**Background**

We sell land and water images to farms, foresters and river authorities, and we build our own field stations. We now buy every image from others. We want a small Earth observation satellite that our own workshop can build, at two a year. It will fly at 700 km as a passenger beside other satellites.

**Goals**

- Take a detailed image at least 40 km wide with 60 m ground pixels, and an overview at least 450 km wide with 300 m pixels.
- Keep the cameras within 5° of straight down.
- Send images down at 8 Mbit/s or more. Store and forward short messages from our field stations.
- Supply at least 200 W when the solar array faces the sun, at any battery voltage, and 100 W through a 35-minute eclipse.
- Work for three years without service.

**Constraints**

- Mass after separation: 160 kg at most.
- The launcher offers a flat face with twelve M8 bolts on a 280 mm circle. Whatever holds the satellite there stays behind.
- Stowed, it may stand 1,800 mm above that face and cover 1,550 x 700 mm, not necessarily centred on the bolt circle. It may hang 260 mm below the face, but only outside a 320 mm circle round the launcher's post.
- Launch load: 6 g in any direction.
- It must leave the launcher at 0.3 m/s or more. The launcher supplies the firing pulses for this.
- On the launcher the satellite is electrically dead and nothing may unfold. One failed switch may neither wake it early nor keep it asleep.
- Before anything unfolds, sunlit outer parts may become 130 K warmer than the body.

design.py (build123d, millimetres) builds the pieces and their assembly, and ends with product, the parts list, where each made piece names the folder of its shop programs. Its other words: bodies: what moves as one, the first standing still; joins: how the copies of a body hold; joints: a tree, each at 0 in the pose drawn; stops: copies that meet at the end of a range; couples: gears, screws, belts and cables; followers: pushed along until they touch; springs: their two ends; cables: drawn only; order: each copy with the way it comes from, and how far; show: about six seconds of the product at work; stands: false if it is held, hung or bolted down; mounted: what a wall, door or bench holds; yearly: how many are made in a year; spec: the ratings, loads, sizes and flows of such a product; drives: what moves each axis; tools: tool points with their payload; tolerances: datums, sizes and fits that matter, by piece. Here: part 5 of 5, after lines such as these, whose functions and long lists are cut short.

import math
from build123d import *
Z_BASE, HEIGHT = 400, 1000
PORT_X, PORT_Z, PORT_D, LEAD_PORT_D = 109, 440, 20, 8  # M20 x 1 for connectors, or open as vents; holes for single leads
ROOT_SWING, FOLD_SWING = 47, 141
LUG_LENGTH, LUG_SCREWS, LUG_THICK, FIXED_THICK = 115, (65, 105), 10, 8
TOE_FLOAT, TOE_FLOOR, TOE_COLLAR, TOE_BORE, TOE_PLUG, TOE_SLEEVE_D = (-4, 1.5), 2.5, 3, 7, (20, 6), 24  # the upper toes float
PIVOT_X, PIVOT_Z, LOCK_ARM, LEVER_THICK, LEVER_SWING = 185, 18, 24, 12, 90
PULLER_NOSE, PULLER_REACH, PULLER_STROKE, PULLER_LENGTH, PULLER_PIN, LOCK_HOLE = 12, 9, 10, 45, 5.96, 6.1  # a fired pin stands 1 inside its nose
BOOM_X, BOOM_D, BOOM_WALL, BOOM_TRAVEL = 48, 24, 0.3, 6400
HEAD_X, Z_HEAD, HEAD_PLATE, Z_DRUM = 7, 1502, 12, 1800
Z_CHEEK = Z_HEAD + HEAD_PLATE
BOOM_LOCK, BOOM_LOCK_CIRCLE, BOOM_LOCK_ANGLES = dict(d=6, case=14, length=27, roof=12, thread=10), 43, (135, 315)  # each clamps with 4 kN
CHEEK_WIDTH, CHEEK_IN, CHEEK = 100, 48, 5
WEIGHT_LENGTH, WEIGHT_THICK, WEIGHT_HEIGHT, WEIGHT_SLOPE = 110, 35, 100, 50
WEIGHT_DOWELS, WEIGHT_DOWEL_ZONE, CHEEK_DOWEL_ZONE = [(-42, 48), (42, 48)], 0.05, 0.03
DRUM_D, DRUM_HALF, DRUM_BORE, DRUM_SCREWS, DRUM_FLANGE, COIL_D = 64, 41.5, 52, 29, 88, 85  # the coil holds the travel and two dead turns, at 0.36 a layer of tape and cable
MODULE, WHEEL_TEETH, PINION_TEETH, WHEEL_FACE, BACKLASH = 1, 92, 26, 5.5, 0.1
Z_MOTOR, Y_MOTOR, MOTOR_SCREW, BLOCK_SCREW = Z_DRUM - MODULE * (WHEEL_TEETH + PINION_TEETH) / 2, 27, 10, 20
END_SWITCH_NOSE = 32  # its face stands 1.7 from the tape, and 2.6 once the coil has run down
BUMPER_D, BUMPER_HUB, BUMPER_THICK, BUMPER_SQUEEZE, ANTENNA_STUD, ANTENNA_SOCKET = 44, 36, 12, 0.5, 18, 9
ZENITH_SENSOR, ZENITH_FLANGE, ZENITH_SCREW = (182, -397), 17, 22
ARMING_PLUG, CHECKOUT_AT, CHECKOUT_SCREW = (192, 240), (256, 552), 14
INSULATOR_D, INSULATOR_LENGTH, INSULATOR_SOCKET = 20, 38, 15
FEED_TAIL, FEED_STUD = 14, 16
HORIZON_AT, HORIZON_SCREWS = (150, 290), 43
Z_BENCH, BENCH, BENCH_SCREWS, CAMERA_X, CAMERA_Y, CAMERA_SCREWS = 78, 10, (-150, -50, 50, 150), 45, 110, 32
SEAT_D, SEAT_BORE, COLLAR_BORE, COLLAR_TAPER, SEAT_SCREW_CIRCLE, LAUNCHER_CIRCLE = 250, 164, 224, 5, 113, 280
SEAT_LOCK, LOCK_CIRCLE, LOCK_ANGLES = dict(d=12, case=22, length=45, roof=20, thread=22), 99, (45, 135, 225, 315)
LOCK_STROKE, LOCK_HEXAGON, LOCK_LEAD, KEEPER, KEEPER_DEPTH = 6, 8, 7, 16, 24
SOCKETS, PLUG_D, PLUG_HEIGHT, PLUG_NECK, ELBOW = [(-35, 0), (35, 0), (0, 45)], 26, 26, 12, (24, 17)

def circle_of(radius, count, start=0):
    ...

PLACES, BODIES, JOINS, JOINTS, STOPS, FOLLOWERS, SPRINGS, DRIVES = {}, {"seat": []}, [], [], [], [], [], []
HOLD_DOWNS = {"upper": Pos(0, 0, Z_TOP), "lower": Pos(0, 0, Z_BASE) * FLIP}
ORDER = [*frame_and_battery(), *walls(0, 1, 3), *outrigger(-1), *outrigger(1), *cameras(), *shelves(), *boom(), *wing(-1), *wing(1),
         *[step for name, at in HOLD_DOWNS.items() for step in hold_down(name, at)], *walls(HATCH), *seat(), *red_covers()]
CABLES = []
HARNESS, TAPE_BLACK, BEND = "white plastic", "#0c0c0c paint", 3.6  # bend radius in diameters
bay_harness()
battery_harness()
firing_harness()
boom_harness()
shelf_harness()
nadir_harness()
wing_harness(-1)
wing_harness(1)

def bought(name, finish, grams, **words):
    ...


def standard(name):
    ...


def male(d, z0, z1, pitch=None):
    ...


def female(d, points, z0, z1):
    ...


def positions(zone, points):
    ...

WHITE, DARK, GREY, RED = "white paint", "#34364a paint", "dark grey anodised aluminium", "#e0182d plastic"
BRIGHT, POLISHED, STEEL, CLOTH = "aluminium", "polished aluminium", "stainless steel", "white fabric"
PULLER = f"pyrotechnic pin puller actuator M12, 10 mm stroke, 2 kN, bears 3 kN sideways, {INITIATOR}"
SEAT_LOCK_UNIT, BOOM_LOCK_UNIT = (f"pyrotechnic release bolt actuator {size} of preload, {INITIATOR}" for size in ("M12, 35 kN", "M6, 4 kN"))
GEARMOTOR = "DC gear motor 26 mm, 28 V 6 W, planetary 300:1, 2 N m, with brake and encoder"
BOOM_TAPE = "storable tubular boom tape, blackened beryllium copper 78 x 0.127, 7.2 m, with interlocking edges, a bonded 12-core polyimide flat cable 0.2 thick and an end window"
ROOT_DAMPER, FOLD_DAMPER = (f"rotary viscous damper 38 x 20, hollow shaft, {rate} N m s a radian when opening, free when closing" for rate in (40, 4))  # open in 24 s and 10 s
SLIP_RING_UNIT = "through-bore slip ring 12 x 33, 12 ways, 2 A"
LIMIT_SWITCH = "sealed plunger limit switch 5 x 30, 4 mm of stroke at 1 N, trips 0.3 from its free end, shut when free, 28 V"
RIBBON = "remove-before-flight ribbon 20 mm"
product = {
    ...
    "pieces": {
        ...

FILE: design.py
        "Edge rivet": bought("blind rivet 2.4 x 5, aluminium", BRIGHT, 0.1, set=True),
        "Steady rivet": bought("blind rivet 2.4 x 7, aluminium", BRIGHT, 0.1, set=True),
        "Toe plug": bought("screw plug M20 x 1 x 6 with hexagon socket", STEEL, 13, threads=male(TOE_PLUG[0], 0, TOE_PLUG[1], 1)),
        "Pin puller": bought(PULLER, STEEL, 95, threads=male(12, 0, -PULLER_NOSE)),
        "Puller pin": bought(PULLER, STEEL, 12),
        "Seat lock": bought(SEAT_LOCK_UNIT, STEEL, 130),
        "Seat lock piston": bought(SEAT_LOCK_UNIT, STEEL, 12),
        "Seat lock stud": bought(SEAT_LOCK_UNIT, STEEL, 22, threads=male(SEAT_LOCK["d"], 0, SEAT_LOCK["thread"])),
        "Boom lock": bought(BOOM_LOCK_UNIT, STEEL, 32),
        "Boom lock piston": bought(BOOM_LOCK_UNIT, STEEL, 3),
        "Boom lock stud": bought(BOOM_LOCK_UNIT, STEEL, 2.5, threads=male(BOOM_LOCK["d"], 0, BOOM_LOCK["thread"])),
        "Gearmotor": bought(GEARMOTOR, "black paint", 190, threads=female(3, circle_of(MOTOR_SCREW, 2), 0, -6)),
        "Motor shaft": bought(GEARMOTOR, STEEL, 8),
        "Boom tube": bought(BOOM_TAPE, TAPE_BLACK, 5),
        "Tape ploy": bought(BOOM_TAPE, TAPE_BLACK, 24, flexible=True),
        "Tape coil": bought(BOOM_TAPE, TAPE_BLACK, 660),
        "Terminal block": bought("terminal block, two rows, 12 way, 2 A", "black plastic", 10),
        "Battery heater": bought("polyimide foil heater 28 V 8 W with thermostat and thermal fuse", "orange plastic", 6),
        "Magnetometer": bought("three-axis fluxgate magnetometer 28 V 0.7 W, outputs -5 to +5 V for 60 microtesla either way", "black paint", 250),
        "Streamer": bought(RIBBON, RED, 1, material="fabric"),
        "Long streamer": bought(RIBBON, RED, 2, material="fabric"),
        "Tag": bought(RIBBON, RED, 1, material="fabric"),
        "Zenith sun sensor": bought("digital sun sensor, RS-485, 28 V 0.5 W", WHITE, 300, threads=female(4, circle_of(ZENITH_SCREW, 2), 0, 9)),
        "Telemetry antenna": bought("UHF telemetry helix antenna, 50 ohm", WHITE, 60, threads=male(8, 0, -ANTENNA_STUD)),
        "Beacon antenna": bought("UHF beacon helix antenna, 50 ohm", WHITE, 140, threads=male(8, 0, -ANTENNA_STUD)),
        "Sensor cell": bought("silicon photocell 10 x 10", "#141a3c glossy plastic", 0.3),
        "Sensor window": bought("grey filter glass 19 x 21, passes 25 %", "#141a3c glossy plastic", 1, material="glass"),
        "Checkout connector": bought("shielded checkout socket, 25 pins, with dust cap", BRIGHT, 60, threads=female(4, circle_of(CHECKOUT_SCREW, 2), 0, 9)),
        "Spiral arm": bought("adhesive tinned copper foil tape", "#a8a690 paint", 25),
        "Rod feed": bought("coaxial feed-through 50 ohm, M6 body, M4 stud, with a 2.5 mm pigtail", "brass", 16, threads=male(6, 0, -FEED_TAIL) + male(4, INSULATOR_SOCKET, INSULATOR_SOCKET + FEED_STUD)),
        "Horizon sensor": bought("static infrared horizon sensor, three narrow beams, RS-485, 28 V 4 W", "black paint", 1100, threads=female(4, circle_of(HORIZON_SCREWS, 4, 45), 0, 9)),
        "Narrow objective": bought("objective lens f 100 mm, 4 degree field", "black paint", 280),
        "Wide objective": bought("objective lens f 20 mm, 39 degree field", "black paint", 260),
        "Detector": bought("line-scan CCD detector head 28 V 4 W", "black paint", 420, threads=female(4, circle_of(CAMERA_SCREWS, 3), 0, 11)),
        "Latch switch": bought(LIMIT_SWITCH, STEEL, 4),
        "Latch switch plunger": bought(LIMIT_SWITCH, STEEL, 0.5),
        "Terminal post": bought("insulated two-pole terminal post M8 x 1", STEEL, 10, threads=male(8, 0, -FIXED_THICK, 1)),
        "End switch": bought("inductive proximity switch M8 x 1, long nose, 4 mm range on all metals, 28 V", STEEL, 20, threads=male(8, 0, -END_SWITCH_NOSE, 1)),
        "Separation switch": bought("magnetic reed switch M8 x 1, long nose, opens at a magnet, 100 V 0.5 A", STEEL, 20, threads=male(8, 0, -27, 1)),
        "Battery cell": bought("sealed nickel-cadmium cell 1.2 V 10 Ah, insulated case, solder lugs", STEEL, 460),
        "Cell strip": bought("self-adhesive silicone sponge strip 8 x 3", "grey rubber", 2, material="foam"),
        "Gap pad": bought("thermal gap pad 50 x 30 x 5, insulating silicone, 3 W/mK, one side adhesive", "grey rubber", 22, material="silicone"),
        "Connector": bought("keyed miniature circular connector pair M20, 26 crimp contacts of size 23, 5 A", STEEL, 60, threads=male(PORT_D, 0, -PLUG_NECK, 1)),
        "Coaxial connector": bought("keyed miniature circular connector pair M20, 2 coaxial contacts of size 16 and 8 crimp contacts of size 23", STEEL, 60, threads=male(PORT_D, 0, -PLUG_NECK, 1)),
        "Elbow connector": bought("keyed miniature circular connector pair M20, 26 crimp contacts of size 23, 5 A, with an elbow shell", STEEL, 75, threads=male(PORT_D, 0, -PLUG_NECK, 1)),
        "Arming plug": bought("arming plug with socket M14, 10 contacts of size 23, 5 A; its red safe plug breaks the four loops and earths their returns", RED, 50, threads=male(14, 0, -7, 1)),
        "Signal processor": bought("image signal processor unit, RS-485, 28 V 8 W", "black paint", 2000),
        "Memory": bought("mass memory unit 8 Gbit, RS-485, 28 V 6 W", "black paint", 2200),
        "Image transmitter": bought("image transmitter 10 Mbit/s, RS-485, 28 V 30 W", "black paint", 2400),
        "Command radio": bought("VHF/UHF command transceiver, RS-485, 28 V 8 W", "black paint", 2100),
        "Relay radio": bought("VHF/UHF store-and-forward transceiver, RS-485, 28 V 15 W", "black paint", 2400),
        "Cheek grommet": bought("silicone rubber grommet for a 12 mm hole", "grey rubber", 1, material="silicone"),
        "Stile grommet": bought("silicone rubber grommet for a 10 mm hole", "grey rubber", 1, material="silicone"),
        "Pedestal grommet": bought("silicone rubber grommet for a 12 mm hole in a 6 mm wall", "grey rubber", 1, material="silicone"),
        "Lead grommet": bought("silicone rubber grommet for a 8 mm hole", "grey rubber", 1, material="silicone"),
        "Drum sleeve": bought("silicone rubber cable bush 6 x 4 x 6", "grey rubber", 0.1, material="silicone"),
        "Core sleeve": bought("silicone rubber cable bush 5 x 4.2 x 4", "grey rubber", 0.1, material="silicone"),
        "Switch magnet": bought("samarium-cobalt disc magnet 6 x 3", STEEL, 0.7),
        "Battery fuse": bought("fuse 15 A 125 V with solder lugs", "white plastic", 3),
        "Thermistor": bought("twin NTC thermistor, 2 x 100 kohm on a pad", "black plastic", 1),
        "Root damper": bought(ROOT_DAMPER, GREY, 70),
        "Root damper rotor": bought(ROOT_DAMPER, STEEL, 20),
        "Fold damper": bought(FOLD_DAMPER, GREY, 70),
        "Fold damper rotor": bought(FOLD_DAMPER, STEEL, 20),
        "Slip ring": bought(SLIP_RING_UNIT, "black plastic", 60),
        "Slip ring sleeve": bought(SLIP_RING_UNIT, STEEL, 15),
        "Saddle": bought("adhesive cable clip 12 mm", "white plastic", 1),
        "Guide washer": bought("large washer 5.3 x 15 x 1.2, ISO 7093", STEEL, 2),
        "Torque rod": bought("magnetic torque rod 15 A m2, 28 V 2 W", "black paint", 850),
        "Frame screw": standard("ISO4762 M8x30"),
        "Battery screw": standard("ISO4762 M6x30"),
        "Battery cover screw": standard("ISO4762 M4x35"),
        "Ring screw": standard("ISO4762 M8x30"),
        "Wall screw": standard("ISO4762 M5x20"),
        "Unit screw": standard("ISO4762 M5x16"),
        "Clamp screw": standard("ISO4762 M5x16"),
        "Board screw": standard("ISO4762 M3x6"),
        "Lid screw": standard("ISO4762 M3x10"),
        "Top foot screw": standard("ISO4762 M4x10"),
        "Whip foot screw": standard("ISO4762 M4x16"),
        "Horizon screw": standard("ISO4762 M4x16"),
        "Hub screw": standard("ISO4762 M5x25"),
        "Outrigger screw": standard("ISO4762 M6x25"),
        "Outrigger strut screw": standard("ISO4762 M5x20"),
        "Rib screw": standard("ISO4762 M4x16"),
        "Camera screw": standard("ISO4762 M5x16"),
        "Barrel screw": standard("ISO4762 M4x25"),
        "Cover screw": standard("ISO4762 M3x8"),
        "Hanger screw": standard("ISO4762 M6x20"),
        "Sensor lid screw": standard("ISO4762 M3x6"),
        "Shelf item screw": standard("ISO4762 M4x12"),
        "Magnetometer screw": standard("ISO4762 M3x10"),
        "Dome screw": standard("ISO4762 M3x6"),
        "Dome base screw": standard("ISO4762 M5x16"),
        "Bumper screw": standard("ISO4762 M8x16"),
        "Plinth screw": standard("ISO4762 M4x16"),
        "Stand screw": standard("ISO4762 M4x30"),
        "Shelf screw": standard("ISO4762 M5x16"),
        "Pedestal screw": standard("ISO4762 M6x20"),
        "Cheek screw": standard("ISO4762 M5x12"),
        "Motor screw": standard("ISO4762 M3x8"),
        "Block screw": standard("ISO4762 M4x12"),
        "Weight screw": standard("ISO4762 M6x16"),
        "Wheel screw": standard("ISO4762 M3x10"),
        "Cap screw": standard("ISO4762 M3x10"),
        "Die screw": standard("ISO7380 M5x12"),
        "Box screw": standard("ISO7380 M4x25"),
        "Moving lug screw": standard("ISO4762 M4x20"),
        "Fixed lug screw": standard("ISO4762 M4x30"),
        "Anchor screw": standard("ISO4762 M3x30"),
        "Strut screw": standard("ISO4762 M6x35"),
        "Guide screw": standard("ISO4762 M5x10"),
        "Can screw": standard("ISO4762 M3x6"),
        "Bracket screw": standard("ISO4762 M5x16"),
        "Seat screw": standard("ISO4762 M12x35"),
        "Seat washer": standard("ISO7089 M12"),
        "Core washer": standard("ISO7089 M12"),
        "Tapping screw": standard("TAPPING 2.9x9.5"),
        "Pinion set screw": standard("ISO4026 M3x4"),
        "Switch set screw": standard("ISO4026 M3x4"),
        "Keeper screw": standard("ISO4026 M6x16"),
        "Tie rod": standard("ROD M6x310"),
        "Tie nut": standard("ISO4032 M6"),
        "Toe nut": standard("ISO4035 M12"),
        "Core nut": standard("ISO4035 M12"),
        "Frame dowel": standard("ISO2338 3x12"),
        "Moving lug dowel": standard("ISO2338 4x20"),
        "Fixed lug dowel": standard("ISO2338 4x28"),
        "Short dowel": standard("ISO2338 4x12"),
        "Seat key": standard("ISO2338 8x16"),
        "Seat dowel": standard("ISO2338 8x20"),
        "Core pin": standard("ISO2338 4x40"),
        "Cross pin": standard("ISO2338 2.5x24"),
        "Damper pin": standard("ISO2338 2.5x16"),
        "Pivot pin": standard("ISO2338 6x65"),
        "Stop pin": standard("ISO2338 6x65"),
        "Bearing inner ring": {"bought": "BEARING 6801"},
        "Bearing outer ring": {"bought": "BEARING 6801"},
    },
    "tolerances": {
        "Tip weight": positions(WEIGHT_DOWEL_ZONE, [(x, 4 - WEIGHT_THICK / 2, z) for x, z in WEIGHT_DOWELS]),
        **dict.fromkeys(("Near cheek", "Far cheek"), positions(CHEEK_DOWEL_ZONE, [(x, z + Z_CHEEK - Z_DRUM, CHEEK / 2) for x, z in WEIGHT_DOWELS])),
    },
    "bodies": BODIES,
    "joins": JOINS,
    "joints": JOINTS,
    "stops": STOPS,
    "followers": FOLLOWERS,
    "couples": [
        {"follows": "drum", "drive": "boom", "between": ["Tape coil-1", "Tape ploy-1"], "friction": True, "ratio": round(math.degrees(2 / COIL_D), 3)},
        {"follows": "pinion", "drive": "drum", "ratio": -WHEEL_TEETH / PINION_TEETH, "between": ["Pinion-1", "Drum wheel-1"]},
    ],
    "springs": SPRINGS,
    "drives": DRIVES,
    "tools": [{"on": "Head plate-1", "at": [BOOM_X, 0, Z_CHEEK], "payload_kg": 0}],  # the head is its own load
    # Rails: array, 2 x 4.4 A at up to 55 V, by a twisted pair in each wing's lower lead to the charge boards, which stop at 31.2 V and start again at 29.8 V;
    # battery, 26 to 33 V (15 A fuse between its rows; a socket for each pole in its cover), with the charge boards and checkout sockets on both power boards,
    # ahead of their main switches; bus, 9 A, behind these; 5 V 1 A to each computer. Every controller has a 100 mA trip that restarts by itself.
    # The bus is dead until it is woken, by a checkout lead or by either of two loops of 0.1 mA: a power board's battery, a pole of the arming plug, two
    # separation switches, both power boards. After 0.2 s each board latches itself on from the battery, and only the checkout lead unlatches it.
    # The bus is cut under 23.6 V and comes back at 25.4 V. Each power board has a command radio and a battery heater on all the time, and
    # five lines that it switches on command: drive board or relay radio, image transmitter, signal processor with the detectors or spare, memory, sensors.
    # Every line's lead carries RS-485 as well, so both computers command every unit. The payload runs only over targets and stations; 35 W stay on.
    # Drive board: boom motor (bridge, 0.4 A), its brake (switch, 70 mA), encoder and end switch by nine of the tape's twelve cores and the slip ring; three
    # torque rods (a bridge each); firing rail, 4 A for 20 ms, from each power board's latch by a 4 A fuse, a pole of the arming plug and a commanded switch,
    # for two pullers and two boom locks (a switch each, in turn). The launcher fires the seat's locks by the seat's socket.
    # Computers: sun sensor, magnetometer and latch switches on socket 1, horizon or zenith sensor on socket 3. Charge boards: a twin thermistor each.
    # A connector's contact takes 5 A: each pole of the array has two, each of the battery four. A coaxial connector takes two antennas and one sensor.
    # Each wing, shelf, outrigger, camera and pyrotechnic lead ends in a plug on the outside of the bay; the trunk's lacing is not drawn
    "cables": CABLES,
    "order": ORDER,
    "show": [
        {"move": {f"seat lock {k + 1}": LOCK_STROKE for k in range(len(LOCK_ANGLES))}, "seconds": 0.1},
        {"move": {"separation": Z_BASE}, "seconds": 1},
        *[step for name in HOLD_DOWNS for step in ({"move": {f"{name} lock": PULLER_STROKE}, "seconds": 0.1}, {"move": {f"{name} hold-down": LEVER_SWING}, "seconds": 0.2})],
        {"move": {"near fold": FOLD_SWING, "far fold": FOLD_SWING, "near root": 20, "far root": 20}, "seconds": 1.6},
        {"move": {"near root": ROOT_SWING, "far root": ROOT_SWING}, "seconds": 0.9},
        *[{"move": {f"boom lock {k + 1}": LOCK_STROKE}, "seconds": 0.1} for k in range(len(BOOM_LOCK_ANGLES))],
        {"move": {"boom": 2000}, "seconds": 2},
    ],
    "stands": False,
    "mounted": ["Seat plate-1"],
    "spec": {"grams": 160000 + 9500, "volts": 28, "hot": {"Battery heater-1": 40, "Battery heater-2": 40}, "mates": [["Seat plate-1", f"PCD {LAUNCHER_CIRCLE}"]]},  # the satellite, and the launcher's seat
}
